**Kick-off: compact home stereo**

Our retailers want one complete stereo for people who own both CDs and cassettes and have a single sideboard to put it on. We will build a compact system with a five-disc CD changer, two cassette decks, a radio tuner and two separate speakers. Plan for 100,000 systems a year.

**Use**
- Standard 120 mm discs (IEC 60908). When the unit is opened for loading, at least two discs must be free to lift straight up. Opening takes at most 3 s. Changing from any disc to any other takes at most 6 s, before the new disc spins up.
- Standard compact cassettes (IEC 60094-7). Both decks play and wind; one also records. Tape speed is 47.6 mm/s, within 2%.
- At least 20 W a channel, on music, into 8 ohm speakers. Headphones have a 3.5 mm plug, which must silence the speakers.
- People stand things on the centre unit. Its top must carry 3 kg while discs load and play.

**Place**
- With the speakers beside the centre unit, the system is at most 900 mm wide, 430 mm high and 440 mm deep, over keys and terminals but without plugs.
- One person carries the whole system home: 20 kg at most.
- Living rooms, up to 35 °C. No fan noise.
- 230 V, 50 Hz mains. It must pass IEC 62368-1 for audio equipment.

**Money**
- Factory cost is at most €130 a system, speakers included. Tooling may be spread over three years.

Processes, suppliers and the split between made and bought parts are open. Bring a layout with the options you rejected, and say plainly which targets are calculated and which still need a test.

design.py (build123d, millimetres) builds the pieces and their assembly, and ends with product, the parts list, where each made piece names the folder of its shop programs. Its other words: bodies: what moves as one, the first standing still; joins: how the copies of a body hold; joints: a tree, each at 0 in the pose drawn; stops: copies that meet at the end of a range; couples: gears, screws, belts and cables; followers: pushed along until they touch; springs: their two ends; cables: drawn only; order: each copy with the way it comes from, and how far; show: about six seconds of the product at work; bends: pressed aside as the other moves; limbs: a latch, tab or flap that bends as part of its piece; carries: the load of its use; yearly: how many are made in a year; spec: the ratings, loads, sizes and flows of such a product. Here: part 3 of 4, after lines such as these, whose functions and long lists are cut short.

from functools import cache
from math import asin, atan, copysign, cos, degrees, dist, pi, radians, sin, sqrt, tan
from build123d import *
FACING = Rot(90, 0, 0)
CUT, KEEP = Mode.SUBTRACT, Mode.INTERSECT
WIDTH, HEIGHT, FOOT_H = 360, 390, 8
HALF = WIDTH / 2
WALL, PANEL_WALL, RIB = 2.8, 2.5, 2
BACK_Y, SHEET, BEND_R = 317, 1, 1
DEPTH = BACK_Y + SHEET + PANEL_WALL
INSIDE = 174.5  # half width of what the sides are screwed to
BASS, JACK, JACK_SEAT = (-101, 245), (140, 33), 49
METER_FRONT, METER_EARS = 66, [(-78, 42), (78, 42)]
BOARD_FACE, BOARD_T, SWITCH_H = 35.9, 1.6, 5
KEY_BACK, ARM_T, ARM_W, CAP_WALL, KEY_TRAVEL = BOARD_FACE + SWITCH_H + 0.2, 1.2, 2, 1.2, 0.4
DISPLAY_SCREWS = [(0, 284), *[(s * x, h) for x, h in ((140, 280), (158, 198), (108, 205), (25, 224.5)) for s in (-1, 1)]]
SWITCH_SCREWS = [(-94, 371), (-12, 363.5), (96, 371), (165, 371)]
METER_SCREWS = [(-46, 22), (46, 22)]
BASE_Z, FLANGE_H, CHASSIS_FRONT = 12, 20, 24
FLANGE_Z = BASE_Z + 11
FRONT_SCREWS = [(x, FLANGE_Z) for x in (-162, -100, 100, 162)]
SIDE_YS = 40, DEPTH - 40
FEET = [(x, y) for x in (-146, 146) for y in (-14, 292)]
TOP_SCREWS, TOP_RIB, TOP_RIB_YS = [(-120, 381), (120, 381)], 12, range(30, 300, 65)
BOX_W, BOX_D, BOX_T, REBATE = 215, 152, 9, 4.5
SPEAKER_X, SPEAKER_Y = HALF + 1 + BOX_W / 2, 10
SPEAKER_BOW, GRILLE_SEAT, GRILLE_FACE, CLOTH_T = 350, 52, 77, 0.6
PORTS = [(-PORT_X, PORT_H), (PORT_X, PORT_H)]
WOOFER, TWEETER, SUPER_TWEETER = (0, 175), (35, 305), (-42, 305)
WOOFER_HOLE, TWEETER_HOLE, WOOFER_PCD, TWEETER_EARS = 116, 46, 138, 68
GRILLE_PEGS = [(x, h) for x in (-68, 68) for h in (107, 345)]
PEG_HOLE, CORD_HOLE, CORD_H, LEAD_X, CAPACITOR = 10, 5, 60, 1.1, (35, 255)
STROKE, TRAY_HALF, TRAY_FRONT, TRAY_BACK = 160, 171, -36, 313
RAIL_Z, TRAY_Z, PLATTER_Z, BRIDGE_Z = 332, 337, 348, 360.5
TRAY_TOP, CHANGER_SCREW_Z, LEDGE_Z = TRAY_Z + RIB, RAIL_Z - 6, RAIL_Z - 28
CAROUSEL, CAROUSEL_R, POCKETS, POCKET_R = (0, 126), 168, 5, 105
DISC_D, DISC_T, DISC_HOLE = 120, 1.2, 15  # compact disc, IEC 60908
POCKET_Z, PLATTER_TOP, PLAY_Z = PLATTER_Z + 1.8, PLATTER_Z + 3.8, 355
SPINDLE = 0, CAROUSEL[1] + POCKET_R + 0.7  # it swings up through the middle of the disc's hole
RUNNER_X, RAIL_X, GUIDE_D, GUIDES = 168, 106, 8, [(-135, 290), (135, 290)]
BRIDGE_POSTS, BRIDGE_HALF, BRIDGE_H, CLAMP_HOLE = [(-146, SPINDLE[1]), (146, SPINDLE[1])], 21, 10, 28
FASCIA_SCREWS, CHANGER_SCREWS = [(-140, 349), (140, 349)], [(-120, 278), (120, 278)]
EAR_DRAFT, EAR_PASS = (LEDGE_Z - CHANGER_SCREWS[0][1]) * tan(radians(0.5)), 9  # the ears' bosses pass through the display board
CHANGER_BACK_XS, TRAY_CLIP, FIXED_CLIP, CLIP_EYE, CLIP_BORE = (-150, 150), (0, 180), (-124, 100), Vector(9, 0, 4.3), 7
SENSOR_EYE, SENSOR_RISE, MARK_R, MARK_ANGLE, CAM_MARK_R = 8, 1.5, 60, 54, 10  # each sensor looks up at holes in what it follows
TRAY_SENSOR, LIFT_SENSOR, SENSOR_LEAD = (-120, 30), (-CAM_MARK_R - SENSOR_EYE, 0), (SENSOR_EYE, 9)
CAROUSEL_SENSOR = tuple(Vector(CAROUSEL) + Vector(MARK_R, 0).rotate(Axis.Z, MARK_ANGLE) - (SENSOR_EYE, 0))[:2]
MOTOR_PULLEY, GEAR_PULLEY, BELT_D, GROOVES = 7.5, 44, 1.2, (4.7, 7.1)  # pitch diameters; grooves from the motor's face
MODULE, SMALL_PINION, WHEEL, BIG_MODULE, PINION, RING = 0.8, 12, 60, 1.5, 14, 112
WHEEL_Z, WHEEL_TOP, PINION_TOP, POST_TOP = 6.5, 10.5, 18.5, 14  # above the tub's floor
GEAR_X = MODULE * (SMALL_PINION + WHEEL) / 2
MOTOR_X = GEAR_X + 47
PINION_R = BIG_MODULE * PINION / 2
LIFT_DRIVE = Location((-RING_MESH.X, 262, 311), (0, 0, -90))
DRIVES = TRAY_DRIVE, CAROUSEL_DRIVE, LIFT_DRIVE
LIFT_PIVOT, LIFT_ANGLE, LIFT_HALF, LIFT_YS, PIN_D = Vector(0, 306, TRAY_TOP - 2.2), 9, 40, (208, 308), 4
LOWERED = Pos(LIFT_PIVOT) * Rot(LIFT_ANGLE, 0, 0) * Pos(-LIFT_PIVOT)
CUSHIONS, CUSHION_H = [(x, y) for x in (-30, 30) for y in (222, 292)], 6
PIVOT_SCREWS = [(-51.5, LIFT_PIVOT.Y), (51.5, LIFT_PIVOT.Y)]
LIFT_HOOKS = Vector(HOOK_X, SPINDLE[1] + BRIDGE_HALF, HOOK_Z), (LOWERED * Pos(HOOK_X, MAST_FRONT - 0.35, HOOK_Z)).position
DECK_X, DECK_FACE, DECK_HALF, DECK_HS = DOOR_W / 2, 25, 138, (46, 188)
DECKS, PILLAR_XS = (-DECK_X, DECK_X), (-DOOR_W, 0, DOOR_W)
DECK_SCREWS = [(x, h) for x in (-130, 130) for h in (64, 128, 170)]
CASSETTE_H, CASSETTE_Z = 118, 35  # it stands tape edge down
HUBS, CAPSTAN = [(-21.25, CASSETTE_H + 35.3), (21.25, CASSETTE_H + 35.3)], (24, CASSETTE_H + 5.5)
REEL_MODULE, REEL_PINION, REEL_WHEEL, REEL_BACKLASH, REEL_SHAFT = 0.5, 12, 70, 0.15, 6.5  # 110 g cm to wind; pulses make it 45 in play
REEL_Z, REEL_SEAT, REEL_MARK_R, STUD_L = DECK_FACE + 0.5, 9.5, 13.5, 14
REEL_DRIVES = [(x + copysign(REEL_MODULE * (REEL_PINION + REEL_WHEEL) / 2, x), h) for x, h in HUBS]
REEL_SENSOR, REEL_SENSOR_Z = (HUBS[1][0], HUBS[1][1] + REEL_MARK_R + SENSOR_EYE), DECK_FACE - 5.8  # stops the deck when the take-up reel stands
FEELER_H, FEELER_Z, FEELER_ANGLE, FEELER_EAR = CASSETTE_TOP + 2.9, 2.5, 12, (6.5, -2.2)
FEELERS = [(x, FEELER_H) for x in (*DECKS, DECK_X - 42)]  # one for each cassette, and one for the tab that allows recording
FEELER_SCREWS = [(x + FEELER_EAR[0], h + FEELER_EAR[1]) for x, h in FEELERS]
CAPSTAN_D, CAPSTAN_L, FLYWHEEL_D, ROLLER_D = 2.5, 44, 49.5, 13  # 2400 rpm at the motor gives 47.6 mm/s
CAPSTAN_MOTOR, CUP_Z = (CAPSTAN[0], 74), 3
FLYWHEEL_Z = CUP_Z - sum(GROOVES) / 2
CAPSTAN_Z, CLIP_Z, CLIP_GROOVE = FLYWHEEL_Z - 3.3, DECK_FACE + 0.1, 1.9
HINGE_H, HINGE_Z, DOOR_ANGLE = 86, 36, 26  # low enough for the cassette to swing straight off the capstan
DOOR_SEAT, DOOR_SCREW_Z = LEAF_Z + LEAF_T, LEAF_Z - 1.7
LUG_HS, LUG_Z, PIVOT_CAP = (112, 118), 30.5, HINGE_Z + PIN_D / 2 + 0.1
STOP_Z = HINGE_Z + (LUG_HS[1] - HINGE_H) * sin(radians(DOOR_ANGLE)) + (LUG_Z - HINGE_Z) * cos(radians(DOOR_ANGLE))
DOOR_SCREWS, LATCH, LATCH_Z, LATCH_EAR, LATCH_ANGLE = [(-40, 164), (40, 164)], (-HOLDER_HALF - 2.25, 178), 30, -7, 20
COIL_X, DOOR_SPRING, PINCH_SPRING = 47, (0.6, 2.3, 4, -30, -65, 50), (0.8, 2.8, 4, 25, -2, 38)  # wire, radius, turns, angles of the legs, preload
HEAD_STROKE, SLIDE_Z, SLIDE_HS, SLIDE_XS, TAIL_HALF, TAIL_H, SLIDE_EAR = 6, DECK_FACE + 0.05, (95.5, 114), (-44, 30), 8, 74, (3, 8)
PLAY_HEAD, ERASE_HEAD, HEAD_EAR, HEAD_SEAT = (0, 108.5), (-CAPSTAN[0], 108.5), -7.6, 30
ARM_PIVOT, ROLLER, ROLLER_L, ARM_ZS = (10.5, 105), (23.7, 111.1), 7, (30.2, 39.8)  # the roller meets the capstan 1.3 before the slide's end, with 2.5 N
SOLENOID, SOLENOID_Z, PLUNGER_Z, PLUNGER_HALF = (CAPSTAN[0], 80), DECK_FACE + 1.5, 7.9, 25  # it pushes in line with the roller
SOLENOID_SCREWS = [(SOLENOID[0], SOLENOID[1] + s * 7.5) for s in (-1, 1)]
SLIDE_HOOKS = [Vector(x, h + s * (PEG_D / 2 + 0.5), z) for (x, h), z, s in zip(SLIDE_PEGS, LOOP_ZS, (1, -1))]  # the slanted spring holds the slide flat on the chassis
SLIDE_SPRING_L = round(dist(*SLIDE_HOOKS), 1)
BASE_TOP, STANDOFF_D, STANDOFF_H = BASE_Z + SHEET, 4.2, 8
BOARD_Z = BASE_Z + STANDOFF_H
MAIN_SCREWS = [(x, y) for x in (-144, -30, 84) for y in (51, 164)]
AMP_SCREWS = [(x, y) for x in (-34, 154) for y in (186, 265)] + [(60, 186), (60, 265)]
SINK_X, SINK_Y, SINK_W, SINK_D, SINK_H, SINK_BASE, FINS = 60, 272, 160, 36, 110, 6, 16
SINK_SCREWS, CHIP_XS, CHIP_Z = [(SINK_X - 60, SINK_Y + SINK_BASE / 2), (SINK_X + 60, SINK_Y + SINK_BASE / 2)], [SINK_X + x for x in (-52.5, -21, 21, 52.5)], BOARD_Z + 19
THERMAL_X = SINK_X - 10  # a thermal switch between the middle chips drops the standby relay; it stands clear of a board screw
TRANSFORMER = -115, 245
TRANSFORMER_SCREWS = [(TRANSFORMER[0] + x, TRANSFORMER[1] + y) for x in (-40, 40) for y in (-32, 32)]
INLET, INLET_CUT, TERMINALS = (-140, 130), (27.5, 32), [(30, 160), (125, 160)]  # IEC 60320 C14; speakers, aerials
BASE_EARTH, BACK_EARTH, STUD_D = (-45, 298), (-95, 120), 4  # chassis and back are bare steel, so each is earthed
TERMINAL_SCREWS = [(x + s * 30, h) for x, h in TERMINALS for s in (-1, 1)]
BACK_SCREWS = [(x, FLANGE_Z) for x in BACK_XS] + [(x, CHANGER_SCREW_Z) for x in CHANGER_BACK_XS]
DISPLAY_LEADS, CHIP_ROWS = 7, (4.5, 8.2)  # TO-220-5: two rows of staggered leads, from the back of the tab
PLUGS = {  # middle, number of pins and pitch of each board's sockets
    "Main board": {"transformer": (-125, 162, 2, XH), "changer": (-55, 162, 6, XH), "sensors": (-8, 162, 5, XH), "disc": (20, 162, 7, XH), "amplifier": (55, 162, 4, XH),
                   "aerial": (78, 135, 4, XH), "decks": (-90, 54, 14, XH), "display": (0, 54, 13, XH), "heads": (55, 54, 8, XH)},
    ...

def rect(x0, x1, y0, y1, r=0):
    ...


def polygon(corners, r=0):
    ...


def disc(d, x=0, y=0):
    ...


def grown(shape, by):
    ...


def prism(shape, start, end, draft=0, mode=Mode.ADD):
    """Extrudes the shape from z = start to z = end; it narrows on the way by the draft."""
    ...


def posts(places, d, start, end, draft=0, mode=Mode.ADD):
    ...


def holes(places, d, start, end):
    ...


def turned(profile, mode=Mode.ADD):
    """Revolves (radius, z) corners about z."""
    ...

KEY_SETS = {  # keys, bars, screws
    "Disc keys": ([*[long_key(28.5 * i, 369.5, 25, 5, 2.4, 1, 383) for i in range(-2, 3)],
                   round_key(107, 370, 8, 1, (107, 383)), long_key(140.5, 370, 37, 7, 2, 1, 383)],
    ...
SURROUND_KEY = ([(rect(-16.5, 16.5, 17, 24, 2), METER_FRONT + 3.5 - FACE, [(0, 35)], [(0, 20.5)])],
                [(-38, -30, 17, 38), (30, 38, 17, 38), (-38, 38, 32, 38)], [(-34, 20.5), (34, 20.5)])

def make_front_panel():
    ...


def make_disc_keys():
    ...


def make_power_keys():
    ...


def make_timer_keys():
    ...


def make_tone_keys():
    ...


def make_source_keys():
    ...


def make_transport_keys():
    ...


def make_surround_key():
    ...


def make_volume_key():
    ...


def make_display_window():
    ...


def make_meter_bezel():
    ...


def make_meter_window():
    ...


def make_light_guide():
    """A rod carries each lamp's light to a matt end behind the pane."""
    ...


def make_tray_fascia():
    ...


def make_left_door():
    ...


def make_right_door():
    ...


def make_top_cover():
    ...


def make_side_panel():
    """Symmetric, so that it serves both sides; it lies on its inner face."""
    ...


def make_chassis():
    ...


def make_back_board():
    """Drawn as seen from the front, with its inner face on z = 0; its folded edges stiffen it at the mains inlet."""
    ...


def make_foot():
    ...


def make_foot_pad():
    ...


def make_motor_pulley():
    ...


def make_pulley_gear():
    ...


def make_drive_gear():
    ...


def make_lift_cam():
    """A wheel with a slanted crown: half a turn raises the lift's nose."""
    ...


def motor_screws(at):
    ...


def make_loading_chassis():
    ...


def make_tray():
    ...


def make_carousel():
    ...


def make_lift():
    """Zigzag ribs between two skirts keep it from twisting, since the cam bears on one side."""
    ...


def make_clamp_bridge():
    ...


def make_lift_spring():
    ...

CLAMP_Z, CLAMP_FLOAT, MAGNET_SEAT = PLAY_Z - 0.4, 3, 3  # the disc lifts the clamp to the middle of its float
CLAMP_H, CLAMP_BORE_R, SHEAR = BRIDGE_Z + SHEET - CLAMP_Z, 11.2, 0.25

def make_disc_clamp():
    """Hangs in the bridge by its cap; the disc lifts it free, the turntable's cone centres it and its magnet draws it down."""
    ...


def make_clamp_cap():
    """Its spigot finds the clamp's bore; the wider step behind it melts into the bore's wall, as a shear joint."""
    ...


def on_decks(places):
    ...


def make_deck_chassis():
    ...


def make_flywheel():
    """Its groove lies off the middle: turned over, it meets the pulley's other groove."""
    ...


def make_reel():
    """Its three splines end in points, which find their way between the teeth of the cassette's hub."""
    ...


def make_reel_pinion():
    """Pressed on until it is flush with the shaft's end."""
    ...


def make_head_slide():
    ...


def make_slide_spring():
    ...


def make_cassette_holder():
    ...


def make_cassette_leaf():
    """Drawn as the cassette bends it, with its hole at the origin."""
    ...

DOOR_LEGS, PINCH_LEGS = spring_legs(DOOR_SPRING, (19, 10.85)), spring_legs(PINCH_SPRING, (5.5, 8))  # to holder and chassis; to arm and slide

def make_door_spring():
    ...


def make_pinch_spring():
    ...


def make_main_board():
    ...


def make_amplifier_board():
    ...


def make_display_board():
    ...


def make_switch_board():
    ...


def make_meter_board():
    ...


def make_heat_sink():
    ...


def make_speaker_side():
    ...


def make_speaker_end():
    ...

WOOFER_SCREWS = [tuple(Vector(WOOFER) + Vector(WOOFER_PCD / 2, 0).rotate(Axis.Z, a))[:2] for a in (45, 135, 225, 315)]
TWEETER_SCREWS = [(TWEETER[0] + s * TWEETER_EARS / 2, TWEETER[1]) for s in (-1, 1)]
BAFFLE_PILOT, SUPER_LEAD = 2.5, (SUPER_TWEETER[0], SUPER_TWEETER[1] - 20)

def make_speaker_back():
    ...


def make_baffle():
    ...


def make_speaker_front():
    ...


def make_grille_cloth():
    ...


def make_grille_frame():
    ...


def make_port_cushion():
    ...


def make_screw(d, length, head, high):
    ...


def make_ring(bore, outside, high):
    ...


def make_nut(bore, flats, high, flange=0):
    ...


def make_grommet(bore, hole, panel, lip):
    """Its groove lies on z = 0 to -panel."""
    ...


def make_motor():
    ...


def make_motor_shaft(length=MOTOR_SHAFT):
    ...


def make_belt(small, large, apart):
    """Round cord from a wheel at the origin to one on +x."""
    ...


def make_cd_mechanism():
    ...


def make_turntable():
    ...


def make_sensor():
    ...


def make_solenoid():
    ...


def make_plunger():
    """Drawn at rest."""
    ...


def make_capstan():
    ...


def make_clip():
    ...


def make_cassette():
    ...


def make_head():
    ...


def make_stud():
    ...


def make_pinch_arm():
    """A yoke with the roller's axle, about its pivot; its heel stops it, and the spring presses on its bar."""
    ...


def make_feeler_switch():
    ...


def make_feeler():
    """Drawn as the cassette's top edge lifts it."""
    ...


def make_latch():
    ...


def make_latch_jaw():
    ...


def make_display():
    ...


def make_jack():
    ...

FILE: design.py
def make_amplifier_chip():
    """TO-220 with its tab on z = 0 and its hole at the origin."""
    with BuildPart() as chip:
        prism(rect(-5, 5, -12.5, 2.8), 0, 1.3)
        prism(rect(-5, 5, -12.5, -3.5), 1.3, 4.5)
        holes([(0, 0)], 3.7, 0, 1.3)
        for i in range(5):
            row, foot = CHIP_ROWS[1 - i % 2], BOARD_Z + BOARD_T - CHIP_Z
            lead = [(-12.5, 2.6), (-14, 2.6), (-14, row - 0.2), (foot, row - 0.2), (foot, row + 0.2), (-13.6, row + 0.2), (-13.6, 3), (-12.5, 3)]
            extrude(Plane.YZ.offset(1.7 * (i - 2)) * polygon(lead), 0.45, both=True)
    return chip.part


def make_thermal_switch():
    """TO-220 like the amplifier chips, with two leads bent to lie on the board."""
    foot = BOARD_Z + BOARD_T - CHIP_Z
    with BuildPart() as switch:
        prism(rect(-5, 5, -12.5, 2.8), 0, 1.3)
        prism(rect(-5, 5, -12.5, -3.5), 1.3, 4.5)
        holes([(0, 0)], 3.7, 0, 1.3)
        for x in -2.54, 2.54:
            prism(rect(x - 0.6, x + 0.6, foot, -12), 2.6, 3)
            prism(rect(x - 0.6, x + 0.6, foot, foot + 0.4), 2.6, 7)
    return switch.part


PRIMARY, SECONDARY = [Vector(x, 37, 70) for x in (-10, 10)], [Vector(x, -37, 70) for x in (-18, -6, 6, 18)]
TRANSFORMER_FEET = [(x - TRANSFORMER[0], y - TRANSFORMER[1]) for x, y in TRANSFORMER_SCREWS]


def make_transformer():
    with BuildPart() as transformer:  # EI 96 core
        prism(rect(-48, 48, -38, 38, 3), 0, 3)
        prism(rect(-48, 48, -23, 23), 3, 83)
        prism(rect(-31, 31, -40, 40, 8), 20, 66)
        posts(TRANSFORMER_FEET, 8, 3, 5)
        holes(TRANSFORMER_FEET, 4, 0, 5)
        with Locations(*SECONDARY):
            prism(rect(-1.5, 1.5, -0.4, 0.4), 0, -4)
        with Locations(*PRIMARY):
            prism(rect(-0.4, 0.4, -2.4, 2.4), -4, 4)
    return transformer.part


def make_receptacle():
    """Covers a tab of 4.8 x 0.8 from its root on z = 0, and grips the wire's insulation."""
    with BuildPart() as receptacle:
        prism(rect(-2, 2, -3.7, 3.7, 1), 0.3, 10)
        prism(disc(4), 10, 19)
        prism(rect(-0.38, 0.38, -2.4, 2.4), 0, 8.2, mode=CUT)
    return receptacle.part


def make_cable_clip():
    with BuildPart() as clip:
        prism(rect(-4, CLIP_EYE.X, -4, 4), 0, 1.6)
        for d, mode in (CLIP_BORE + 1.6, Mode.ADD), (CLIP_BORE, CUT):
            extrude(Plane.XZ * disc(d, CLIP_EYE.X, CLIP_EYE.Z), 4, both=True, mode=mode)
        holes([(0, 0)], 3.2, 0, 1.6)
    return clip.part


LIVE, NEUTRAL, EARTH = (7, 3), (-7, 3), (0, 7)


def make_inlet():
    """Its flange lies outside the panel, below z = 0."""
    wide, high = INLET_CUT[0] / 2, INLET_CUT[1] / 2
    with BuildPart() as inlet:
        prism(rect(-15.5, 15.5, -18, 18, 2), 0, -3)
        prism(grown(rect(-wide, wide, -high, high, 2.5), -0.2), 0, 24)
        prism(polygon([(-12.3, -3.3), (12.3, -3.3), (12.3, 8.3), (7.3, 13.3), (-7.3, 13.3), (-12.3, 8.3)]), -3, 13.5, mode=CUT)
        prism(rect(-3.5, 3.5, -8.2, -6.2), -3, -1.5, mode=CUT)  # notch of the fuse drawer
        with Locations(LIVE, NEUTRAL, EARTH):
            prism(rect(-1, 1, -2, 2), -1.5, 14)
            prism(rect(-0.4, 0.4, -2.4, 2.4), 24, 32)
        for s in -1, 1:
            extrude(Plane.XZ * polygon([(s * (wide - 0.5), SHEET + 0.1), (s * (wide + 0.8), SHEET + 0.1), (s * (wide - 0.5), 8)]), 4, both=True)
    return inlet.part


def make_ring_terminal():
    with BuildPart() as terminal:
        add(make_ring(4.3, 8, 0.75))
        prism(rect(3, 8, -1.4, 1.4), 0, 0.75)
        extrude(Plane.YZ.offset(7) * disc(4.3, 0, 2.15), 10)
    return terminal.part


TERMINAL_XS = -16.5, -5.5, 5.5, 16.5


def make_terminal():
    with BuildPart() as terminal:
        prism(rect(-35, 35, -10, 10, 2), 0, -2)
        holes([(-30, 0), (30, 0)], 3.2, 0, -2)
        with Locations(*[(x, 0) for x in TERMINAL_XS]):
            prism(rect(-4.5, 4.5, -8, 8), -2, -11)
            prism(rect(-1.5, 1.5, -0.25, 0.25), 0, 7)
    return terminal.part


WOOFER_TAGS, TWEETER_TAGS = [Vector(x, 44, -26) for x in (-7, 7)], [Vector(x, -19, -14) for x in (-5, 5)]

def make_woofer():
    with BuildPart() as woofer:
        prism(rect(-62, 62, -62, 62, 20), 0, 1.5)
        holes([(x - WOOFER[0], h - WOOFER[1]) for x, h in WOOFER_SCREWS], 4.2, 0, 1.5)
        turned([(0, -54), (35, -54), (35, -38), (26, -38), (56.5, -8), (56.5, 1.5), (54, 5), (50, 5), (47, 1.5), (0, 1.5)])
        turned([(0, -17), (9, -18), (15, -23), (47, 1.5), (0, 1.5)], CUT)
        with Locations(*WOOFER_TAGS):
            prism(rect(-1.5, 1.5, -0.25, 0.25), 0, 8)
    return woofer.part


def make_tweeter():
    with BuildPart() as tweeter:
        prism(rect(-TWEETER_EARS / 2 - 5, TWEETER_EARS / 2 + 5, -7, 7, 5), 0, 1.5)
        holes([(x - TWEETER[0], 0) for x, _ in TWEETER_SCREWS], 4.2, 0, 1.5)
        turned([(0, -20), (13, -20), (13, -12), (22, -4), (22, 0), (26, 0), (26, 1.5), (0, 1.5)])
        turned([(0, -4), (7, -6), (21, 1.5), (0, 1.5)], CUT)
        with Locations(*TWEETER_TAGS):
            prism(rect(-1, 1, -0.25, 0.25), 0, 9)
    return tweeter.part


def make_can(d, high):
    with BuildPart() as can:
        prism(disc(d), 0, high)
    return can.part


def make_sealant():
    """Fills a hole in a board round two wires, with a blob on z = 0 that grips them."""
    with BuildPart() as sealant:
        turned([(0, 2.5), (4, 2.5), (6, 0), (CORD_HOLE / 2, 0), (CORD_HOLE / 2, -BOX_T), (0, -BOX_T)])
        holes([(-LEAD_X, 0), (LEAD_X, 0)], 1.8, 2.5, -BOX_T)
    return sealant.part


def make_capacitor():
    with BuildPart() as capacitor:
        prism(rect(-6, 6, -4, 4, 1), 0, -6)
        posts([(-4, 0), (4, 0)], 0.6, -6, -12)
    return capacitor.part


def spots(frame, places, z, turn=(0, 0, 0)):
    return [frame * Location((x, y, z), turn) for x, y in places]


def toward(point, way):
    return Location(Plane(point, z_dir=way))


HERE, OVER = Location(), (180, 0, 0)
BACK = Pos(0, BACK_Y + SHEET, 0) * FACING
SPEAKERS = [Pos(s * SPEAKER_X, SPEAKER_Y, 0) * FACING for s in (-1, 1)]
SIDES = [Location(Plane((s * (HALF - PANEL_WALL), DEPTH / 2, 0), (0, s, 0), (s, 0, 0))) for s in (-1, 1)]
CHANGER_MOTORS = [drive * Pos(MOTOR_X, 0, -RIB) for drive in DRIVES]
REEL_MOTORS, REELS = spots(FACING, on_decks(REEL_DRIVES), DECK_FACE - RIB), spots(FACING, on_decks(HUBS), REEL_Z)
TAPE_MOTOR = FACING * Location((*CAPSTAN_MOTOR, CUP_Z), OVER)
MOTORS = CHANGER_MOTORS + REEL_MOTORS
SENSORS = [Pos(*TRAY_SENSOR, RAIL_Z), Pos(*CAROUSEL_SENSOR, TRAY_TOP + SENSOR_RISE), LIFT_DRIVE * Pos(*LIFT_SENSOR, SENSOR_RISE)]
REEL_SENSORS = spots(FACING, on_decks([REEL_SENSOR]), REEL_SENSOR_Z, (0, 0, -90))
DECK_FRAMES, SOLENOIDS = spots(FACING, on_decks([(0, 0)]), 0), spots(FACING, on_decks([SOLENOID]), SOLENOID_Z)
PINCH_ARMS, PINCH_SPRINGS = spots(FACING, on_decks([ARM_PIVOT]), 0), spots(FACING, on_decks([ARM_PIVOT]), ARM_ZS[0] + 2)
CABLE_CLIPS = [Location((*TRAY_CLIP, TRAY_TOP - 8), OVER), Location((*FIXED_CLIP, RAIL_Z - 8), OVER)]
SLIDE_SPRINGS = [deck * toward(SLIDE_HOOKS[0], SLIDE_HOOKS[1] - SLIDE_HOOKS[0]) for deck in DECK_FRAMES]
EARTHS = [Location((*BASE_EARTH, BASE_Z), (0, 0, 180)), BACK * Location((*BACK_EARTH, 0), (0, 0, 90))]
HEADS = spots(FACING, [*on_decks([PLAY_HEAD]), on_decks([ERASE_HEAD])[1]], HEAD_SEAT)
DOOR_SPRINGS = [FACING * Location(Plane.YZ) * Pos(HINGE_H, HINGE_Z, deck + COIL_X) for deck in DECKS]
CHIPS = [Pos(x, SINK_Y, CHIP_Z) * FACING for x in CHIP_XS]
THERMAL = Pos(THERMAL_X, SINK_Y, CHIP_Z) * FACING
RECEPTACLES = [*spots(BACK * Pos(INLET), (NEUTRAL, LIVE), 24), *[Pos(*TRANSFORMER, BASE_TOP - 4) * Pos(tab) for tab in PRIMARY]]
BELT_LEAN = degrees(atan((CAPSTAN[1] - CAPSTAN_MOTOR[1]) / DECK_X))


def on_speakers(places, z, turn=(0, 0, 0)):
    return [at for speaker in SPEAKERS for at in spots(speaker, places, z, turn)]


SCREW_SIZES = {  # shank, length, head, its height
    "TAPPING 2.2x6.5": (2.2, 6.5, 4.2, 1.8), "TAPPING 2.9x6.5": (2.9, 6.5, 5.5, 2.4),
    "TAPPING 2.9x9.5": (2.9, 9.5, 5.5, 2.4), "TAPPING 3.5x9.5": (3.5, 9.5, 7, 2.6),
    "ISO7045 M2x4": (2, 4, 4, 1.6), "ISO7045 M3x6": (3, 6, 5.6, 2.4), "ISO7045 M4x6": (4, 6, 8, 3.1), "washer-head tapping screw 2.9x7": (2.9, 7, 11, 2.4)}
USUAL, SHORT, WASHER_HEAD = "TAPPING 2.9x9.5", "TAPPING 2.9x6.5", "washer-head tapping screw 2.9x7"
SCREWS = {  # the machine screws take thread-locking lacquer
    "Key screw": ("TAPPING 2.2x6.5", spots(FACING, [at for _, _, screws in KEY_SETS.values() for at in screws] + METER_EARS, KEY_BACK, OVER)),
    "Surround screw": (USUAL, spots(FACING, SURROUND_KEY[2], KEY_BACK, OVER)),
    "Panel board screw": (USUAL, spots(FACING, DISPLAY_SCREWS + SWITCH_SCREWS + METER_SCREWS, BOARD_FACE - BOARD_T, OVER)),
    "Deck screw": (USUAL, spots(FACING, DECK_SCREWS, DECK_FACE - RIB, OVER)),
    "Door screw": ("TAPPING 2.2x6.5", spots(FACING, on_decks(DOOR_SCREWS), DOOR_SCREW_Z, OVER)),
    "Feeler screw": ("TAPPING 2.2x6.5", spots(FACING, FEELER_SCREWS, DECK_FACE - RIB, OVER)),
    "Latch screw": ("TAPPING 2.2x6.5", spots(FACING, on_decks([(LATCH[0] + LATCH_EAR, LATCH[1])]), DECK_FACE - RIB, OVER)),
    "Head screw": ("TAPPING 2.2x6.5", [head * Pos(HEAD_EAR, 0, 2) for head in HEADS]),
    "Solenoid screw": ("ISO7045 M3x6", spots(FACING, on_decks(SOLENOID_SCREWS), DECK_FACE - RIB - 0.5, OVER)),
    "Hinge screw": (WASHER_HEAD, spots(FACING, [(x, HINGE_H) for x in PILLAR_XS], PIVOT_CAP)),
    "Stop screw": (WASHER_HEAD, spots(FACING, [(x, LUG_HS[1]) for x in PILLAR_XS], STOP_Z)),
    "Motor screw": ("ISO7045 M2x4", [at for motor in [*MOTORS, TAPE_MOTOR] for at in spots(motor, motor_screws((0, 0)), RIB)]),
    "Sensor screw": (USUAL, [sensor * Pos(0, 0, 1.6) for sensor in SENSORS] + [sensor * Rot(OVER) for sensor in REEL_SENSORS]),
    "Clip screw": (SHORT, [clip * Pos(0, 0, 1.6) for clip in CABLE_CLIPS]),
    "Gear screw": (WASHER_HEAD, [drive * Pos(0, 0, POST_TOP) for drive in DRIVES]),
    "Cushion screw": (WASHER_HEAD, spots(LOWERED, CUSHIONS, LIFT_PIVOT.Z + CUSHION_H)),
    "Pivot screw": (WASHER_HEAD, spots(HERE, PIVOT_SCREWS, TRAY_TOP)),
    "Carousel screw": (WASHER_HEAD, spots(HERE, [CAROUSEL], PLATTER_TOP + 0.2)),
    "Guide screw": (WASHER_HEAD, spots(HERE, GUIDES, RAIL_Z - RIB - 0.3, OVER)),
    "Bridge screw": (USUAL, spots(HERE, BRIDGE_POSTS, BRIDGE_Z + SHEET)),
    "Fascia screw": (USUAL, spots(FACING, FASCIA_SCREWS, -TRAY_FRONT - RIB, OVER)),
    "Changer screw": (USUAL, spots(FACING, CHANGER_SCREWS, CHASSIS_FRONT - RIB + EAR_DRAFT, OVER)),
    "Front screw": (USUAL, spots(FACING, FRONT_SCREWS, CHASSIS_FRONT - SHEET, OVER)),
    "Foot screw": (SHORT, spots(HERE, FEET, BASE_Z - RIB, OVER)),
    "Transformer screw": ("ISO7045 M4x6", spots(HERE, TRANSFORMER_SCREWS, BASE_Z, OVER)),
    "Sink screw": ("ISO7045 M3x6", spots(HERE, SINK_SCREWS, BASE_Z, OVER)),
    "Chip screw": ("ISO7045 M3x6", [chip * Pos(0, 0, 1.3) for chip in [*CHIPS, THERMAL]]),
    "Board screw": ("ISO7045 M3x6", spots(HERE, MAIN_SCREWS + AMP_SCREWS, BOARD_Z + BOARD_T)),
    "Terminal screw": (USUAL, spots(BACK, TERMINAL_SCREWS, -2, OVER)),
    "Back screw": (USUAL, spots(BACK, BACK_SCREWS, 0, OVER)),
    "Top screw": (USUAL, spots(BACK, TOP_SCREWS, -PANEL_WALL, OVER)),
    "Side screw": (USUAL, [toward((s * (INSIDE + PANEL_WALL), y, z), (s, 0, 0)) for s in (-1, 1) for y in SIDE_YS for z in (FLANGE_Z, CHANGER_SCREW_Z)]),
    "Driver screw": ("TAPPING 3.5x9.5", on_speakers(WOOFER_SCREWS + TWEETER_SCREWS, 1.5)),
}


def placed(piece, places):
    return [place * piece for place in places]


def screws(name):
    size, places = SCREWS[name]
    return placed(make_screw(*SCREW_SIZES[size]), places)


if __name__ == "__main__":
    motor, shaft, head = make_motor(), make_motor_shaft(), make_head()
    assembly = Compound(children=[
        Location() * make_chassis(),  # Chassis-1
        FACING * make_front_panel(),  # Front panel-1
        Location() * make_top_cover(),  # Top cover-1
        *placed(make_side_panel(), SIDES),  # Side panel
        BACK * Pos(0, 0, SHEET) * make_back_board(),  # Back board-1
        *placed(make_foot(), spots(HERE, FEET, 0)),  # Foot
        *placed(make_foot_pad(), spots(HERE, FEET, 0)),  # Foot pad
        FACING * make_disc_keys(),  # Disc keys-1
        FACING * make_power_keys(),  # Power keys-1
        FACING * make_timer_keys(),  # Timer keys-1
        FACING * make_tone_keys(),  # Tone keys-1
        FACING * make_source_keys(),  # Source keys-1
        FACING * make_transport_keys(),  # Transport keys-1
        FACING * make_volume_key(),  # Volume key-1
        FACING * make_surround_key(),  # Surround key-1
        FACING * make_display_window(),  # Display window-1
        FACING * make_meter_bezel(),  # Meter bezel-1
        FACING * make_meter_window(),  # Meter window-1
        FACING * make_light_guide(),  # Light guide-1
        FACING * Pos(*JACK, JACK_SEAT) * make_jack(),  # Headphone socket-1
        FACING * Pos(*JACK, JACK_SEAT + 2) * make_nut(6, 8, 1.8),  # Socket nut-1
        Location() * make_loading_chassis(),  # Loading chassis-1
        Location() * make_tray(),  # Tray-1
        FACING * make_tray_fascia(),  # Tray fascia-1
        Pos(CAROUSEL) * make_carousel(),  # Carousel-1
        *placed(make_ring(DISC_HOLE, DISC_D, DISC_T), [Pos(*CAROUSEL, POCKET_Z) * at for at in PolarLocations(POCKET_R, POCKETS, 90).locations[1:]]),  # Disc
        *placed(motor, CHANGER_MOTORS),  # Motor
        *placed(shaft, CHANGER_MOTORS),  # Motor shaft
        *placed(motor, REEL_MOTORS),  # Reel motor
        *placed(make_motor_shaft(REEL_SHAFT), REEL_MOTORS),  # Reel motor shaft
        TAPE_MOTOR * motor,  # Capstan motor-1
        TAPE_MOTOR * shaft,  # Capstan motor shaft-1
        *placed(make_motor_pulley(), [*CHANGER_MOTORS, TAPE_MOTOR]),  # Motor pulley
        *placed(make_belt(MOTOR_PULLEY, GEAR_PULLEY, MOTOR_X - GEAR_X), [at * Location((0, 0, GROOVES[0]), (0, 0, 180)) for at in CHANGER_MOTORS]),  # Changer belt
        *placed(make_pulley_gear(), [drive * Pos(GEAR_X, 0) for drive in DRIVES]),  # Pulley gear
        *placed(make_drive_gear(), DRIVES[:2]),  # Drive gear
        LIFT_DRIVE * make_lift_cam(),  # Lift cam-1
        LOWERED * make_lift(),  # Lift-1
        LOWERED * make_cd_mechanism(),  # CD mechanism-1
        LOWERED * Pos(*SPINDLE, PLAY_Z) * make_turntable(),  # Turntable-1
        *placed(make_grommet(5.8, 8, SHEET, (CUSHION_H - SHEET) / 2), spots(LOWERED, CUSHIONS, LIFT_PIVOT.Z + (CUSHION_H + SHEET) / 2)),  # Cushion
        Pos(*SPINDLE, BRIDGE_Z) * make_clamp_bridge(),  # Clamp bridge-1
        toward(LIFT_HOOKS[0] + (0, 0.05, 0), LIFT_HOOKS[1] - LIFT_HOOKS[0]) * make_lift_spring(),  # Lift spring-1
        Pos(*SPINDLE, CLAMP_Z) * make_disc_clamp(),  # Disc clamp-1
        Pos(*SPINDLE, CLAMP_Z + MAGNET_SEAT) * make_can(18, 3),  # Clamp magnet-1
        Pos(*SPINDLE, CLAMP_Z + CLAMP_H) * make_clamp_cap(),  # Clamp cap-1
        *placed(make_sensor(), SENSORS + REEL_SENSORS),  # Sensor
        *placed(make_cable_clip(), CABLE_CLIPS),  # Cable clip
        FACING * make_deck_chassis(),  # Deck chassis-1

        *placed(make_ring(CAPSTAN_D + 0.04, 5, 3), [at for z in (DECK_FACE - 3, CUP_Z - RIB) for at in spots(FACING, on_decks([CAPSTAN]), z)]),  # Capstan bush

        *placed(make_capstan(), spots(FACING, on_decks([CAPSTAN]), CAPSTAN_Z)),  # Capstan
        *placed(make_clip(), spots(FACING, on_decks([CAPSTAN]), CLIP_Z)),  # Capstan clip
        *placed(make_flywheel(), [FACING * Location((*at, FLYWHEEL_Z), turn) for at, turn in zip(on_decks([CAPSTAN]), ((0, 0, 0), OVER))]),  # Flywheel
        *placed(make_belt(MOTOR_PULLEY, FLYWHEEL_D, dist(CAPSTAN_MOTOR, on_decks([CAPSTAN])[1])),
                [FACING * Location((*CAPSTAN_MOTOR, CUP_Z - z), (0, 0, lean)) for z, lean in zip(GROOVES, (180 - BELT_LEAN, BELT_LEAN))]),  # Tape belt
        *placed(make_reel(), REELS),  # Reel
        *placed(make_reel_pinion(), REEL_MOTORS),  # Reel pinion
        *placed(make_stud(), [at * Pos(0, 0, REEL_SEAT + 0.2) for at in REELS] + [at * Pos(0, 0, ARM_ZS[1] + 0.1) for at in PINCH_ARMS]),  # Stud
        *placed(make_head_slide(), DECK_FRAMES),  # Head slide
        *placed(head, HEADS[:2]),  # Tape head
        HEADS[2] * head,  # Erase head-1
        *placed(make_pinch_arm(), PINCH_ARMS),  # Pinch arm
        *placed(make_ring(2.06, ROLLER_D, ROLLER_L), spots(FACING, on_decks([ROLLER]), CASSETTE_Z - ROLLER_L / 2)),  # Pinch roller
        *placed(make_pinch_spring(), PINCH_SPRINGS),  # Pinch spring
        *placed(make_feeler_switch(), spots(FACING, FEELERS, DECK_FACE)),  # Feeler switch
        *placed(make_feeler(), spots(FACING, FEELERS, DECK_FACE + FEELER_Z)),  # Feeler
        *placed(make_solenoid(), SOLENOIDS),  # Solenoid
        *placed(make_plunger(), SOLENOIDS),  # Plunger
        *placed(make_slide_spring(), SLIDE_SPRINGS),  # Slide spring
        *placed(make_latch(), spots(FACING, on_decks([LATCH]), DECK_FACE)),  # Latch
        *placed(make_latch_jaw(), spots(FACING, on_decks([LATCH]), LATCH_Z)),  # Latch jaw
        *placed(make_cassette_holder(), DECK_FRAMES),  # Cassette holder
        *placed(make_cassette_leaf(), spots(FACING, on_decks(DOOR_SCREWS), DOOR_SEAT, (180, 0, 90))),  # Cassette leaf
        FACING * make_left_door(),  # Left door-1
        FACING * make_right_door(),  # Right door-1
        *placed(make_door_spring(), DOOR_SPRINGS),  # Door spring
        *placed(make_cassette(), DECK_FRAMES),  # Cassette
        Pos(0, 0, BOARD_Z) * make_main_board(),  # Main board-1
        Pos(0, 0, BOARD_Z) * make_amplifier_board(),  # Amplifier board-1
        FACING * Pos(0, 0, BOARD_FACE - BOARD_T) * make_display_board(),  # Display board-1
        FACING * Pos(0, 0, BOARD_FACE - BOARD_T) * make_switch_board(),  # Switch board-1
        FACING * Pos(0, 0, BOARD_FACE - BOARD_T) * make_meter_board(),  # Meter board-1
        FACING * make_display(),  # Display-1
        *placed(make_ring(3, STANDOFF_D, STANDOFF_H), spots(HERE, MAIN_SCREWS + AMP_SCREWS, BASE_Z)),  # Standoff
        Pos(SINK_X, SINK_Y, BASE_TOP) * make_heat_sink(),  # Heat sink-1
        *placed(make_amplifier_chip(), CHIPS),  # Amplifier chip
        THERMAL * make_thermal_switch(),  # Thermal switch-1
        Pos(*TRANSFORMER, BASE_TOP) * make_transformer(),  # Transformer-1
        BACK * Pos(INLET) * make_inlet(),  # Mains inlet-1
        *placed(make_receptacle(), RECEPTACLES),  # Receptacle
        *placed(make_can(STUD_D, 10), EARTHS),  # Earth stud
        *placed(make_ring(4.3, 8, 0.5), [at * Pos(0, 0, SHEET) for at in EARTHS]),  # Earth washer
        *placed(make_ring_terminal(), [at * Pos(0, 0, SHEET + 0.5) for at in EARTHS]),  # Earth terminal
        *placed(make_nut(STUD_D, 7, 4.6, 10), [at * Pos(0, 0, SHEET + 1.25) for at in EARTHS]),  # Earth nut
        *placed(make_terminal(), spots(BACK, TERMINALS, 0)),  # Terminal
        *placed(make_speaker_side(), [at * Location(Plane((s * BOX_W / 2, HEIGHT / 2, -BOX_D / 2), (0, 1, 0), (-s, 0, 0))) for at in SPEAKERS for s in (-1, 1)]),  # Speaker side
        *placed(make_speaker_end(), [at * Location(Plane((0, h, -BOX_D / 2), (1, 0, 0), (0, s, 0))) for at in SPEAKERS for h, s in ((0, 1), (HEIGHT, -1))]),  # Speaker end
        *placed(make_speaker_back(), on_speakers([(0, 0)], BOX_T - BOX_D)),  # Speaker back
        *placed(make_baffle(), SPEAKERS),  # Baffle
        *placed(make_speaker_front(), SPEAKERS),  # Speaker front
        *placed(make_grille_frame(), SPEAKERS),  # Grille frame
        *placed(make_grille_cloth(), SPEAKERS),  # Grille cloth
        *placed(make_grommet(4.7, 8, WALL, 1.5), on_speakers(GRILLE_PEGS, GRILLE_SEAT)),  # Grille socket
        *placed(make_port_cushion(), on_speakers(PORTS, 0)),  # Port cushion
        *placed(make_woofer(), on_speakers([WOOFER], 0)),  # Woofer
        *placed(make_tweeter(), on_speakers([TWEETER], 0)),  # Tweeter
        *placed(make_can(27, 3), on_speakers([SUPER_TWEETER], 0)),  # Super tweeter
        *placed(make_capacitor(), on_speakers([CAPACITOR], -BOX_T)),  # Capacitor
        *placed(make_sealant(), on_speakers([(0, CORD_H)], BOX_T - BOX_D) + on_speakers([SUPER_LEAD], -BOX_T, OVER)),  # Sealant
        *screws("Key screw"),  # Key screw
        *screws("Surround screw"),  # Surround screw
        *screws("Panel board screw"),  # Panel board screw
        *screws("Deck screw"),  # Deck screw
        *screws("Door screw"),  # Door screw
        *screws("Feeler screw"),  # Feeler screw
        *screws("Clip screw"),  # Clip screw
        *screws("Latch screw"),  # Latch screw
        *screws("Head screw"),  # Head screw
        *screws("Solenoid screw"),  # Solenoid screw
        *screws("Hinge screw"),  # Hinge screw
        *screws("Stop screw"),  # Stop screw
        *screws("Motor screw"),  # Motor screw
        *screws("Sensor screw"),  # Sensor screw
        *screws("Gear screw"),  # Gear screw
        *screws("Cushion screw"),  # Cushion screw
        *screws("Pivot screw"),  # Pivot screw
        *screws("Carousel screw"),  # Carousel screw
        *screws("Guide screw"),  # Guide screw
        *screws("Bridge screw"),  # Bridge screw
        *screws("Fascia screw"),  # Fascia screw
        *screws("Changer screw"),  # Changer screw
        *screws("Front screw"),  # Front screw
        *screws("Foot screw"),  # Foot screw
        *screws("Transformer screw"),  # Transformer screw
        *screws("Sink screw"),  # Sink screw
        *screws("Chip screw"),  # Chip screw
        *screws("Board screw"),  # Board screw
        *screws("Terminal screw"),  # Terminal screw
        *screws("Back screw"),  # Back screw
        *screws("Top screw"),  # Top screw
        *screws("Side screw"),  # Side screw
        *screws("Driver screw"),  # Driver screw
    ])


def copies(name, *numbers):
    return [f"{name}-{n}" for n in numbers or range(1, len(SCREWS[name][1]) + 1)]


def xyz(place, point=(0, 0, 0)):
    return [round(v, 3) for v in (place * Pos(point)).position]


def made(name, material, finish, **more):
    return name, {"folder": name.lower().replace(" ", "_"), "material": material, "finish": finish, **more}


def bought(name, what, material, finish, grams, **more):
    return name, {"bought": what, "material": material, "finish": finish, "grams": grams, **more}


def thread(d, pitch, start, end, male=False):
    return {"male": male, "d": d, "pitch": pitch, "from": start, "to": end}


def hinge(name, on, place, **more):
    """A joint about the z of a place, which moves the body of its own name."""
    return {"name": name, "type": "hinge", "on": on, "moves": name, "at": xyz(place), "axis": xyz(Rot(place.orientation), (0, 0, 1)), **more}


def put(what, way, travel=60, **more):
    return {"put": what if isinstance(what, list) else [what], "from": way, "travel": travel, **more}


def group(name, first, *steps):
    return {"group": name, "steps": [{"put": first if isinstance(first, list) else [first]}, *steps]}


LIGHT, MID, DARK, BLACK, WHITE = "#cfcfcf plastic", "#b4b4b4 plastic", "#8a8a8a plastic", "black plastic", "white plastic"
ACETAL, ZINC_SHEET = "acetal (POM)", "galvanised steel DX51D"
MOTOR, GOVERNED = "small brushed DC motor 500, 6 V 0.6 W, 2700 rpm, knurled shaft", "governed cassette motor 500, 12 V 0.8 W, 2400 rpm, knurled shaft"
CD_UNIT = "CD traverse unit with laser pickup and servo board, 5 V 1.5 W"
REEL_MOTOR, FEELER = f"{MOTOR} 6.5 long", "cassette detector switch with a sprung lever, 12 V 0.1 A"
PUSHER = "latching push solenoid 12 V 8 W, 30 x 16 x 14, without spring"  # a pulse of 0.1 s pushes with 2 N at the start and 6.5 N over the last 1.5 mm; its magnet holds 10 N until a reversed pulse
PUSH_LATCH, ROLLER_UNIT = "push-push door latch with heart cam", "cassette pinch roller 13 x 7 in its arm"
MOTOR_THREADS = [thread(2, 0.4, [x, y, 0], [x, y, -3]) for x, y in motor_screws((0, 0))]
PIECES = dict([
    *[made(name, "HIPS", LIGHT) for name in ("Front panel", "Top cover", "Side panel", "Tray fascia")],
    *[made(name, "HIPS", MID) for name in ("Left door", "Right door", "Speaker front")],
    *[made(name, "HIPS", DARK) for name in ("Meter bezel", "Foot", "Grille frame")],
    *[made(name, "ABS", MID) for name in ("Disc keys", "Power keys", "Timer keys", "Tone keys")],
    *[made(name, "ABS", DARK) for name in ("Source keys", "Transport keys", "Volume key", "Surround key", "Tray", "Carousel")],
    *[made(name, "ABS", BLACK) for name in ("Loading chassis", "Lift", "Deck chassis", "Cassette holder")],
    *[made(name, ACETAL, WHITE) for name in ("Motor pulley", "Pulley gear", "Drive gear", "Lift cam", "Disc clamp", "Clamp cap", "Reel", "Reel pinion", "Head slide")],
    *[made(name, "acrylic", "smoked clear") for name in ("Display window", "Meter window")],
    *[made(name, ZINC_SHEET, "zinc steel") for name in ("Chassis", "Back board", "Clamp bridge")],
    *[made(name, "MDF", "#cfcfcf paint") for name in ("Speaker side", "Speaker end", "Speaker back")],
    *[made(name, "FR4", "green") for name in PLUGS],
    made("Grille cloth", "fabric", "#a8a8a8 fabric"), made("Port cushion", "foam", "black foam"), made("Foot pad", "rubber", "black rubber"),
    made("Flywheel", "zinc", "zinc"), made("Baffle", "MDF", "MDF"), made("Heat sink", "aluminium 6063-T6", "aluminium"),
    *[made(name, "stainless spring steel 301", "steel", flexible=True) for name in ("Door spring", "Pinch spring", "Cassette leaf")],
    made("Light guide", "acrylic", "clear"), made("Lift spring", "spring steel", "steel"), made("Slide spring", "spring steel", "steel"),
    bought("Motor", MOTOR, "steel", "zinc steel", 44, threads=MOTOR_THREADS), bought("Motor shaft", MOTOR, "steel", "steel", 0.3),
    bought("Reel motor", REEL_MOTOR, "steel", "zinc steel", 44, threads=MOTOR_THREADS), bought("Reel motor shaft", REEL_MOTOR, "steel", "steel", 0.3),
    bought("Capstan motor", GOVERNED, "steel", "zinc steel", 50, threads=MOTOR_THREADS), bought("Capstan motor shaft", GOVERNED, "steel", "steel", 0.3),
    bought("CD mechanism", CD_UNIT, "steel", "zinc steel", 110), bought("Turntable", CD_UNIT, "steel", BLACK, 5),
    bought("Solenoid", PUSHER, "steel", "zinc steel", 24, threads=[thread(3, 0.5, [0, h - SOLENOID[1], 0], [0, h - SOLENOID[1], 3]) for _, h in SOLENOID_SCREWS]),
    bought("Plunger", PUSHER, "steel", "steel", 6),
    bought("Latch", PUSH_LATCH, ACETAL, BLACK, 0.7), bought("Latch jaw", PUSH_LATCH, ACETAL, WHITE, 0.3),
    bought("Pinch arm", ROLLER_UNIT, ACETAL, BLACK, 0.7), bought("Pinch roller", ROLLER_UNIT, "rubber", "black rubber", 1.2),
    bought("Feeler switch", FEELER, "PBT", BLACK, 0.4), bought("Feeler", FEELER, ACETAL, WHITE, 0.1),
    bought("Stud", "headed pin 2 x 14 with a knurled foot", "steel", "steel", 0.4), bought("Cable clip", "nylon P-clip 7 mm for a 3 mm screw", "PA6", WHITE, 0.4),
    bought("Receptacle", "fully insulated push-on receptacle 4.8 x 0.8 for 0.75 mm2", "brass", "red plastic", 0.7),
    bought("Changer belt", "round drive belt 1.2 mm, endless, 172 long", "polyurethane", "black rubber", 0.2, flexible=True),
    bought("Tape belt", "round drive belt 1.2 mm, endless, 238 long", "polyurethane", "black rubber", 0.3, flexible=True),
    bought("Cushion", "rubber damper for an 8 mm hole, 1 mm panel", "rubber", "black rubber", 0.4),
    bought("Grille socket", "rubber grille socket for an 8 mm hole", "rubber", "black rubber", 0.3),
    bought("Capstan", "ground stainless shaft 2.5 x 44 with a clip groove", "stainless steel 420", "steel", 1.7),
    bought("Capstan bush", "sintered bronze bush 2.5 x 5 x 3, fluted outside", "bronze", "bronze", 0.3),
    bought("Tape head", "stereo cassette record and play head", "steel", "chrome", 4), bought("Erase head", "cassette erase head", "ferrite", BLACK, 3),
    bought("Sensor", "reflective photo sensor 5 V 0.05 W", "PBT", BLACK, 0.5),
    bought("Display", "chip-on-glass LCD with backlight, 5 V 0.2 W", "glass", "#707070 plastic", 25),
    bought("Headphone socket", "audio jack socket 3.5 mm, stereo with a make contact, panel, M6 neck", "brass", "nickel", 1.5, threads=[thread(6, 0.5, [0, 0, 0], [0, 0, 4.5], True)]),
    bought("Socket nut", "hexagon panel nut M6 x 0.5", "brass", "nickel", 0.4, threads=[thread(6, 0.5, [0, 0, 0], [0, 0, 1.8])]),
    bought("Amplifier chip", "LM1875T amplifier, TO-220-5 with staggered leads, 9 W loss", "epoxy", BLACK, 2),  # on loud music; a steady tone makes it 13 W
    bought("Thermal switch", "thermal switch, TO-220 with bent leads, normally closed, opens at 90 C", "PBT", BLACK, 2),
    bought("Transformer", "safety isolating transformer 230 V to 22 V and 14 V, 160 VA, with thermal fuse", "steel", "blackened steel", 2900,
           threads=[thread(4, 0.7, [x, y, 0], [x, y, 5]) for x, y in TRANSFORMER_FEET]),
    bought("Mains inlet", "IEC 60320 C14 snap-in inlet 250 V with slow fuse 1.6 A", "PA6", BLACK, 17),
    bought("Earth washer", "toothed lock washer M4", "spring steel", "zinc steel", 0.1),
    bought("Earth terminal", "ring terminal M4 for 0.75 mm2", "copper", "tin", 0.6),
    bought("Earth nut", "serrated flange nut M4, class 8, zinc plated", "steel", "zinc steel", 1.5, threads=[thread(4, 0.7, [0, 0, 0], [0, 0, 4.6])]),
    bought("Terminal", "four-way push terminal", "ABS", BLACK, 10), bought("Sealant", "hot-melt glue", "EVA", WHITE, 0.3),
    bought("Woofer", "woofer 130 mm, 8 ohm, 25 W", "steel", BLACK, 520), bought("Tweeter", "cone tweeter 50 mm, 8 ohm", "steel", BLACK, 55),
    bought("Super tweeter", "piezo super tweeter 27 mm", "brass", "brass", 3), bought("Capacitor", "bipolar capacitor 3.3 uF 50 V", "aluminium", "blue plastic", 1),  # the tweeters take over at 6 kHz
    bought("Clamp magnet", "ferrite disc magnet 18 x 3", "ferrite", "blackened steel", 3.7),
    bought("Disc", "compact disc 120 mm", "PC", "chrome", 16, prop=True), bought("Cassette", "compact cassette", "PS", BLACK, 35, prop=True),
    ("Capstan clip", {"bought": "DIN6799 1.9"}), ("Standoff", {"bought": "STANDOFF M3x8"}), ("Earth stud", {"bought": "STUD M4x10"}),
    *[bought(name, size, "steel", "zinc steel", 1, threads=[thread(2.9, -1.1, [0, 0, 0], [0, 0, -7], True)]) if size == WASHER_HEAD else (name, {"bought": size})
      for name, (size, _) in SCREWS.items()],
])

TWO, THREE, FOUR, DRIVE_NAMES = (1, 2), (1, 2, 3), (1, 2, 3, 4), ("tray", "carousel", "lift")
WHEELS = "Drive gear-1", "Drive gear-2", "Lift cam-1"
BODIES = {
    "frame": ["Chassis-1"],
    "tray": ["Tray-1", "Tray fascia-1", "Clamp bridge-1", "Lift spring-1", "Cable clip-1", "Clip screw-1", *copies("Motor screw", 3, 4, 5, 6),
             *[copy for name in ("Motor", "Changer belt", "Gear screw", "Sensor", "Sensor screw") for copy in copies(name, 2, 3)],
             *[copy for name in ("Pivot", "Carousel", "Guide", "Bridge", "Fascia") for copy in copies(f"{name} screw")]],
    "carousel": ["Carousel-1", *copies("Disc", *FOUR)],
    "lift": ["Lift-1", "CD mechanism-1", *copies("Cushion", *FOUR), *copies("Cushion screw")],
    "turntable": ["Turntable-1"],
    "clamp": ["Disc clamp-1", "Clamp magnet-1", "Clamp cap-1"],
    "capstan motor": ["Capstan motor shaft-1", "Motor pulley-4"],
    **{f"reel motor {n}": [f"Reel motor shaft-{n}", f"Reel pinion-{n}"] for n in FOUR},
    **{f"reel {n}": [f"Reel-{n}"] for n in FOUR},
    **{f"feeler {n}": [f"Feeler-{n}"] for n in THREE},
}
DOWN_BY_BELT, DOWN_BY_GEAR, TRAY_MM = 0.173, -SMALL_PINION / WHEEL, -radians(PINION_R)  # the belt as it beds in its grooves
TRAY_TURNS, CAROUSEL_TURNS, LIFT_TURNS = [angle / -DOWN_BY_GEAR / DOWN_BY_BELT for angle in (STROKE / -TRAY_MM, 360 * RING / PINION, 360)]

JOINTS = [  # the controller moves tray and carousel only while the lift is down, and a motor's range is what it runs it through
    {"name": "tray", "type": "slide", "on": "frame", "moves": "tray", "at": [0, 0, RAIL_Z], "axis": [0, -1, 0], "range": [0, STROKE]},
    hinge("carousel", "tray", Pos(*CAROUSEL, PLATTER_Z)),
    hinge("lift", "tray", toward(LIFT_PIVOT, (-1, 0, 0)), range=[0, LIFT_ANGLE]),
    hinge("turntable", "lift", LOWERED * Pos(*SPINDLE, PLAY_Z)),
    hinge("clamp", "tray", Pos(*SPINDLE, BRIDGE_Z), type="turn-slide", range=[0, CLAMP_FLOAT]),  # it also floats 1 mm sideways
    hinge("capstan motor", "frame", FACING * Pos(*CAPSTAN_MOTOR, CUP_Z)),
    *[hinge(f"reel motor {n}", "frame", at) for n, at in zip(FOUR, REEL_MOTORS)],
    *[hinge(f"reel {n}", "frame", at) for n, at in zip(FOUR, REELS)],
    *[hinge(f"feeler {n}", "frame", toward(xyz(FACING, (*at, DECK_FACE + FEELER_Z)), (1, 0, 0)), range=[0, FEELER_ANGLE],
            after={f"latch {deck}": LATCH_ANGLE, f"door {deck}": DOOR_ANGLE}) for n, deck, at in zip(THREE, (1, 2, 2), FEELERS)],
]

COUPLES = [
    {"follows": "tray", "drive": "tray wheel", "ratio": TRAY_MM, "between": ["Tray-1", "Drive gear-1"]},
    {"follows": "carousel", "drive": "carousel wheel", "ratio": -PINION / RING, "between": ["Carousel-1", "Drive gear-2"]},
    *[{"follows": f"reel {n}", "drive": f"reel motor {n}", "ratio": -REEL_PINION / REEL_WHEEL, "between": [f"Reel-{n}", f"Reel pinion-{n}"]} for n in FOUR],
]
STOPS = [{"joint": "tray", "at": at, "between": ["Tray-1", "Loading chassis-1"]} for at in (0, STROKE)]
for n, (name, drive, wheel, turns) in enumerate(zip(DRIVE_NAMES, DRIVES, WHEELS, (TRAY_TURNS, CAROUSEL_TURNS, LIFT_TURNS)), 1):
    on = "tray" if n > 1 else "frame"
    BODIES |= {f"{name} motor": [f"Motor shaft-{n}", f"Motor pulley-{n}"], f"{name} pulley": [f"Pulley gear-{n}"], f"{name} wheel": [wheel]}
    JOINTS += [hinge(f"{name} motor", on, drive * Pos(MOTOR_X, 0), range=[0, turns]),
               hinge(f"{name} pulley", on, drive * Pos(GEAR_X, 0)), hinge(f"{name} wheel", on, drive)]
    COUPLES += [{"follows": f"{name} pulley", "drive": f"{name} motor", "between": [f"Pulley gear-{n}", f"Motor pulley-{n}"], "belt": f"Changer belt-{n}"},
                {"follows": f"{name} wheel", "drive": f"{name} pulley", "ratio": DOWN_BY_GEAR, "between": [wheel, f"Pulley gear-{n}"]}]
FOLLOWERS = [{"joint": "lift", "between": ["Lift-1", "Lift cam-1"], "toward": -1}, {"joint": "clamp.slide", "between": ["Disc clamp-1", "Turntable-1"], "toward": -1}]
SPRINGS = [{"copy": "Lift spring-1", "from": ["tray", xyz(Pos(LIFT_HOOKS[0]))], "to": ["lift", xyz(Pos(LIFT_HOOKS[1]))]}]
DOORS = "Left door-1", "Right door-1"
for n, deck, door in zip(TWO, DECKS, DOORS):
    door_axis = toward(xyz(FACING, (deck, HINGE_H, HINGE_Z)), (1, 0, 0))
    BODIES |= {f"door {n}": [f"Cassette holder-{n}", door, f"Cassette-{n}", *copies("Door screw", 2 * n - 1, 2 * n), *copies("Cassette leaf", 2 * n - 1, 2 * n)],
               f"latch {n}": [f"Latch jaw-{n}"], f"plunger {n}": [f"Plunger-{n}"],
               f"capstan {n}": [f"Capstan-{n}", f"Flywheel-{n}", f"Capstan clip-{n}"], f"pinch arm {n}": [f"Pinch arm-{n}"], f"roller {n}": [f"Pinch roller-{n}"],
               f"heads {n}": [f"Stud-{n + 4}", *[f"{name}-{n}" for name in ("Head slide", "Tape head", "Head screw", "Pinch spring")]] + ["Erase head-1", "Head screw-3"] * (n - 1)}
    JOINTS += [
        hinge(f"latch {n}", "frame", toward(xyz(FACING, (deck + LATCH[0], LATCH[1], LATCH_Z)), (-1, 0, 0)), range=[0, LATCH_ANGLE]),
        hinge(f"door {n}", "frame", door_axis, range=[0, DOOR_ANGLE], after={f"latch {n}": LATCH_ANGLE}, holds_by=[f"Latch jaw-{n}", f"Cassette holder-{n}"]),
        hinge(f"pinch arm {n}", f"heads {n}", PINCH_ARMS[n - 1] * Pos(0, 0, CASSETTE_Z), range=[-8, 0]),
        hinge(f"capstan {n}", "frame", FACING * Pos(deck + CAPSTAN[0], CAPSTAN[1], FLYWHEEL_Z)),
        *[{"name": name, "type": "slide", "on": "frame", "moves": name, "at": xyz(SOLENOIDS[n - 1], (0, 0, PLUNGER_Z)), "axis": [0, 0, 1], "range": [0, HEAD_STROKE]}
          for name in (f"plunger {n}", f"heads {n}")],
        hinge(f"roller {n}", f"pinch arm {n}", FACING * Pos(deck + ROLLER[0], ROLLER[1], CASSETTE_Z))]
    COUPLES.append({"follows": f"capstan {n}", "drive": "capstan motor", "between": [f"Flywheel-{n}", "Motor pulley-4"], "belt": f"Tape belt-{n}"})
    FOLLOWERS += [{"joint": f"heads {n}", "between": [f"Head slide-{n}", f"Plunger-{n}"], "toward": -1},
                  {"joint": f"pinch arm {n}", "between": [f"Pinch roller-{n}", f"Capstan-{n}"], "toward": 1}]
    STOPS += [{"joint": f"door {n}", "at": DOOR_ANGLE, "between": [f"Cassette holder-{n}", "Stop screw-2"]},
              {"joint": f"plunger {n}", "at": 0, "between": [f"Plunger-{n}", "Deck chassis-1"]},
              {"joint": f"plunger {n}", "at": HEAD_STROKE, "between": [f"Plunger-{n}", f"Solenoid-{n}"]}]
    for name, at, legs, bodies in ("Door", DOOR_SPRINGS, DOOR_LEGS, (f"door {n}", "frame")), ("Pinch", PINCH_SPRINGS, PINCH_LEGS, (f"pinch arm {n}", f"heads {n}")):
        first, last = [[body, xyz(at[n - 1], root + way * length)] for body, (root, way, length) in zip(bodies, legs)]
        SPRINGS.append({"copy": f"{name} spring-{n}", "from": first, "to": last})
    SPRINGS.append({"copy": f"Slide spring-{n}", "from": ["frame", xyz(SLIDE_SPRINGS[n - 1])], "to": [f"heads {n}", xyz(SLIDE_SPRINGS[n - 1], (0, 0, SLIDE_SPRING_L))]})

STANDOFFS = copies("Standoff", *range(1, len(MAIN_SCREWS + AMP_SCREWS) + 1))
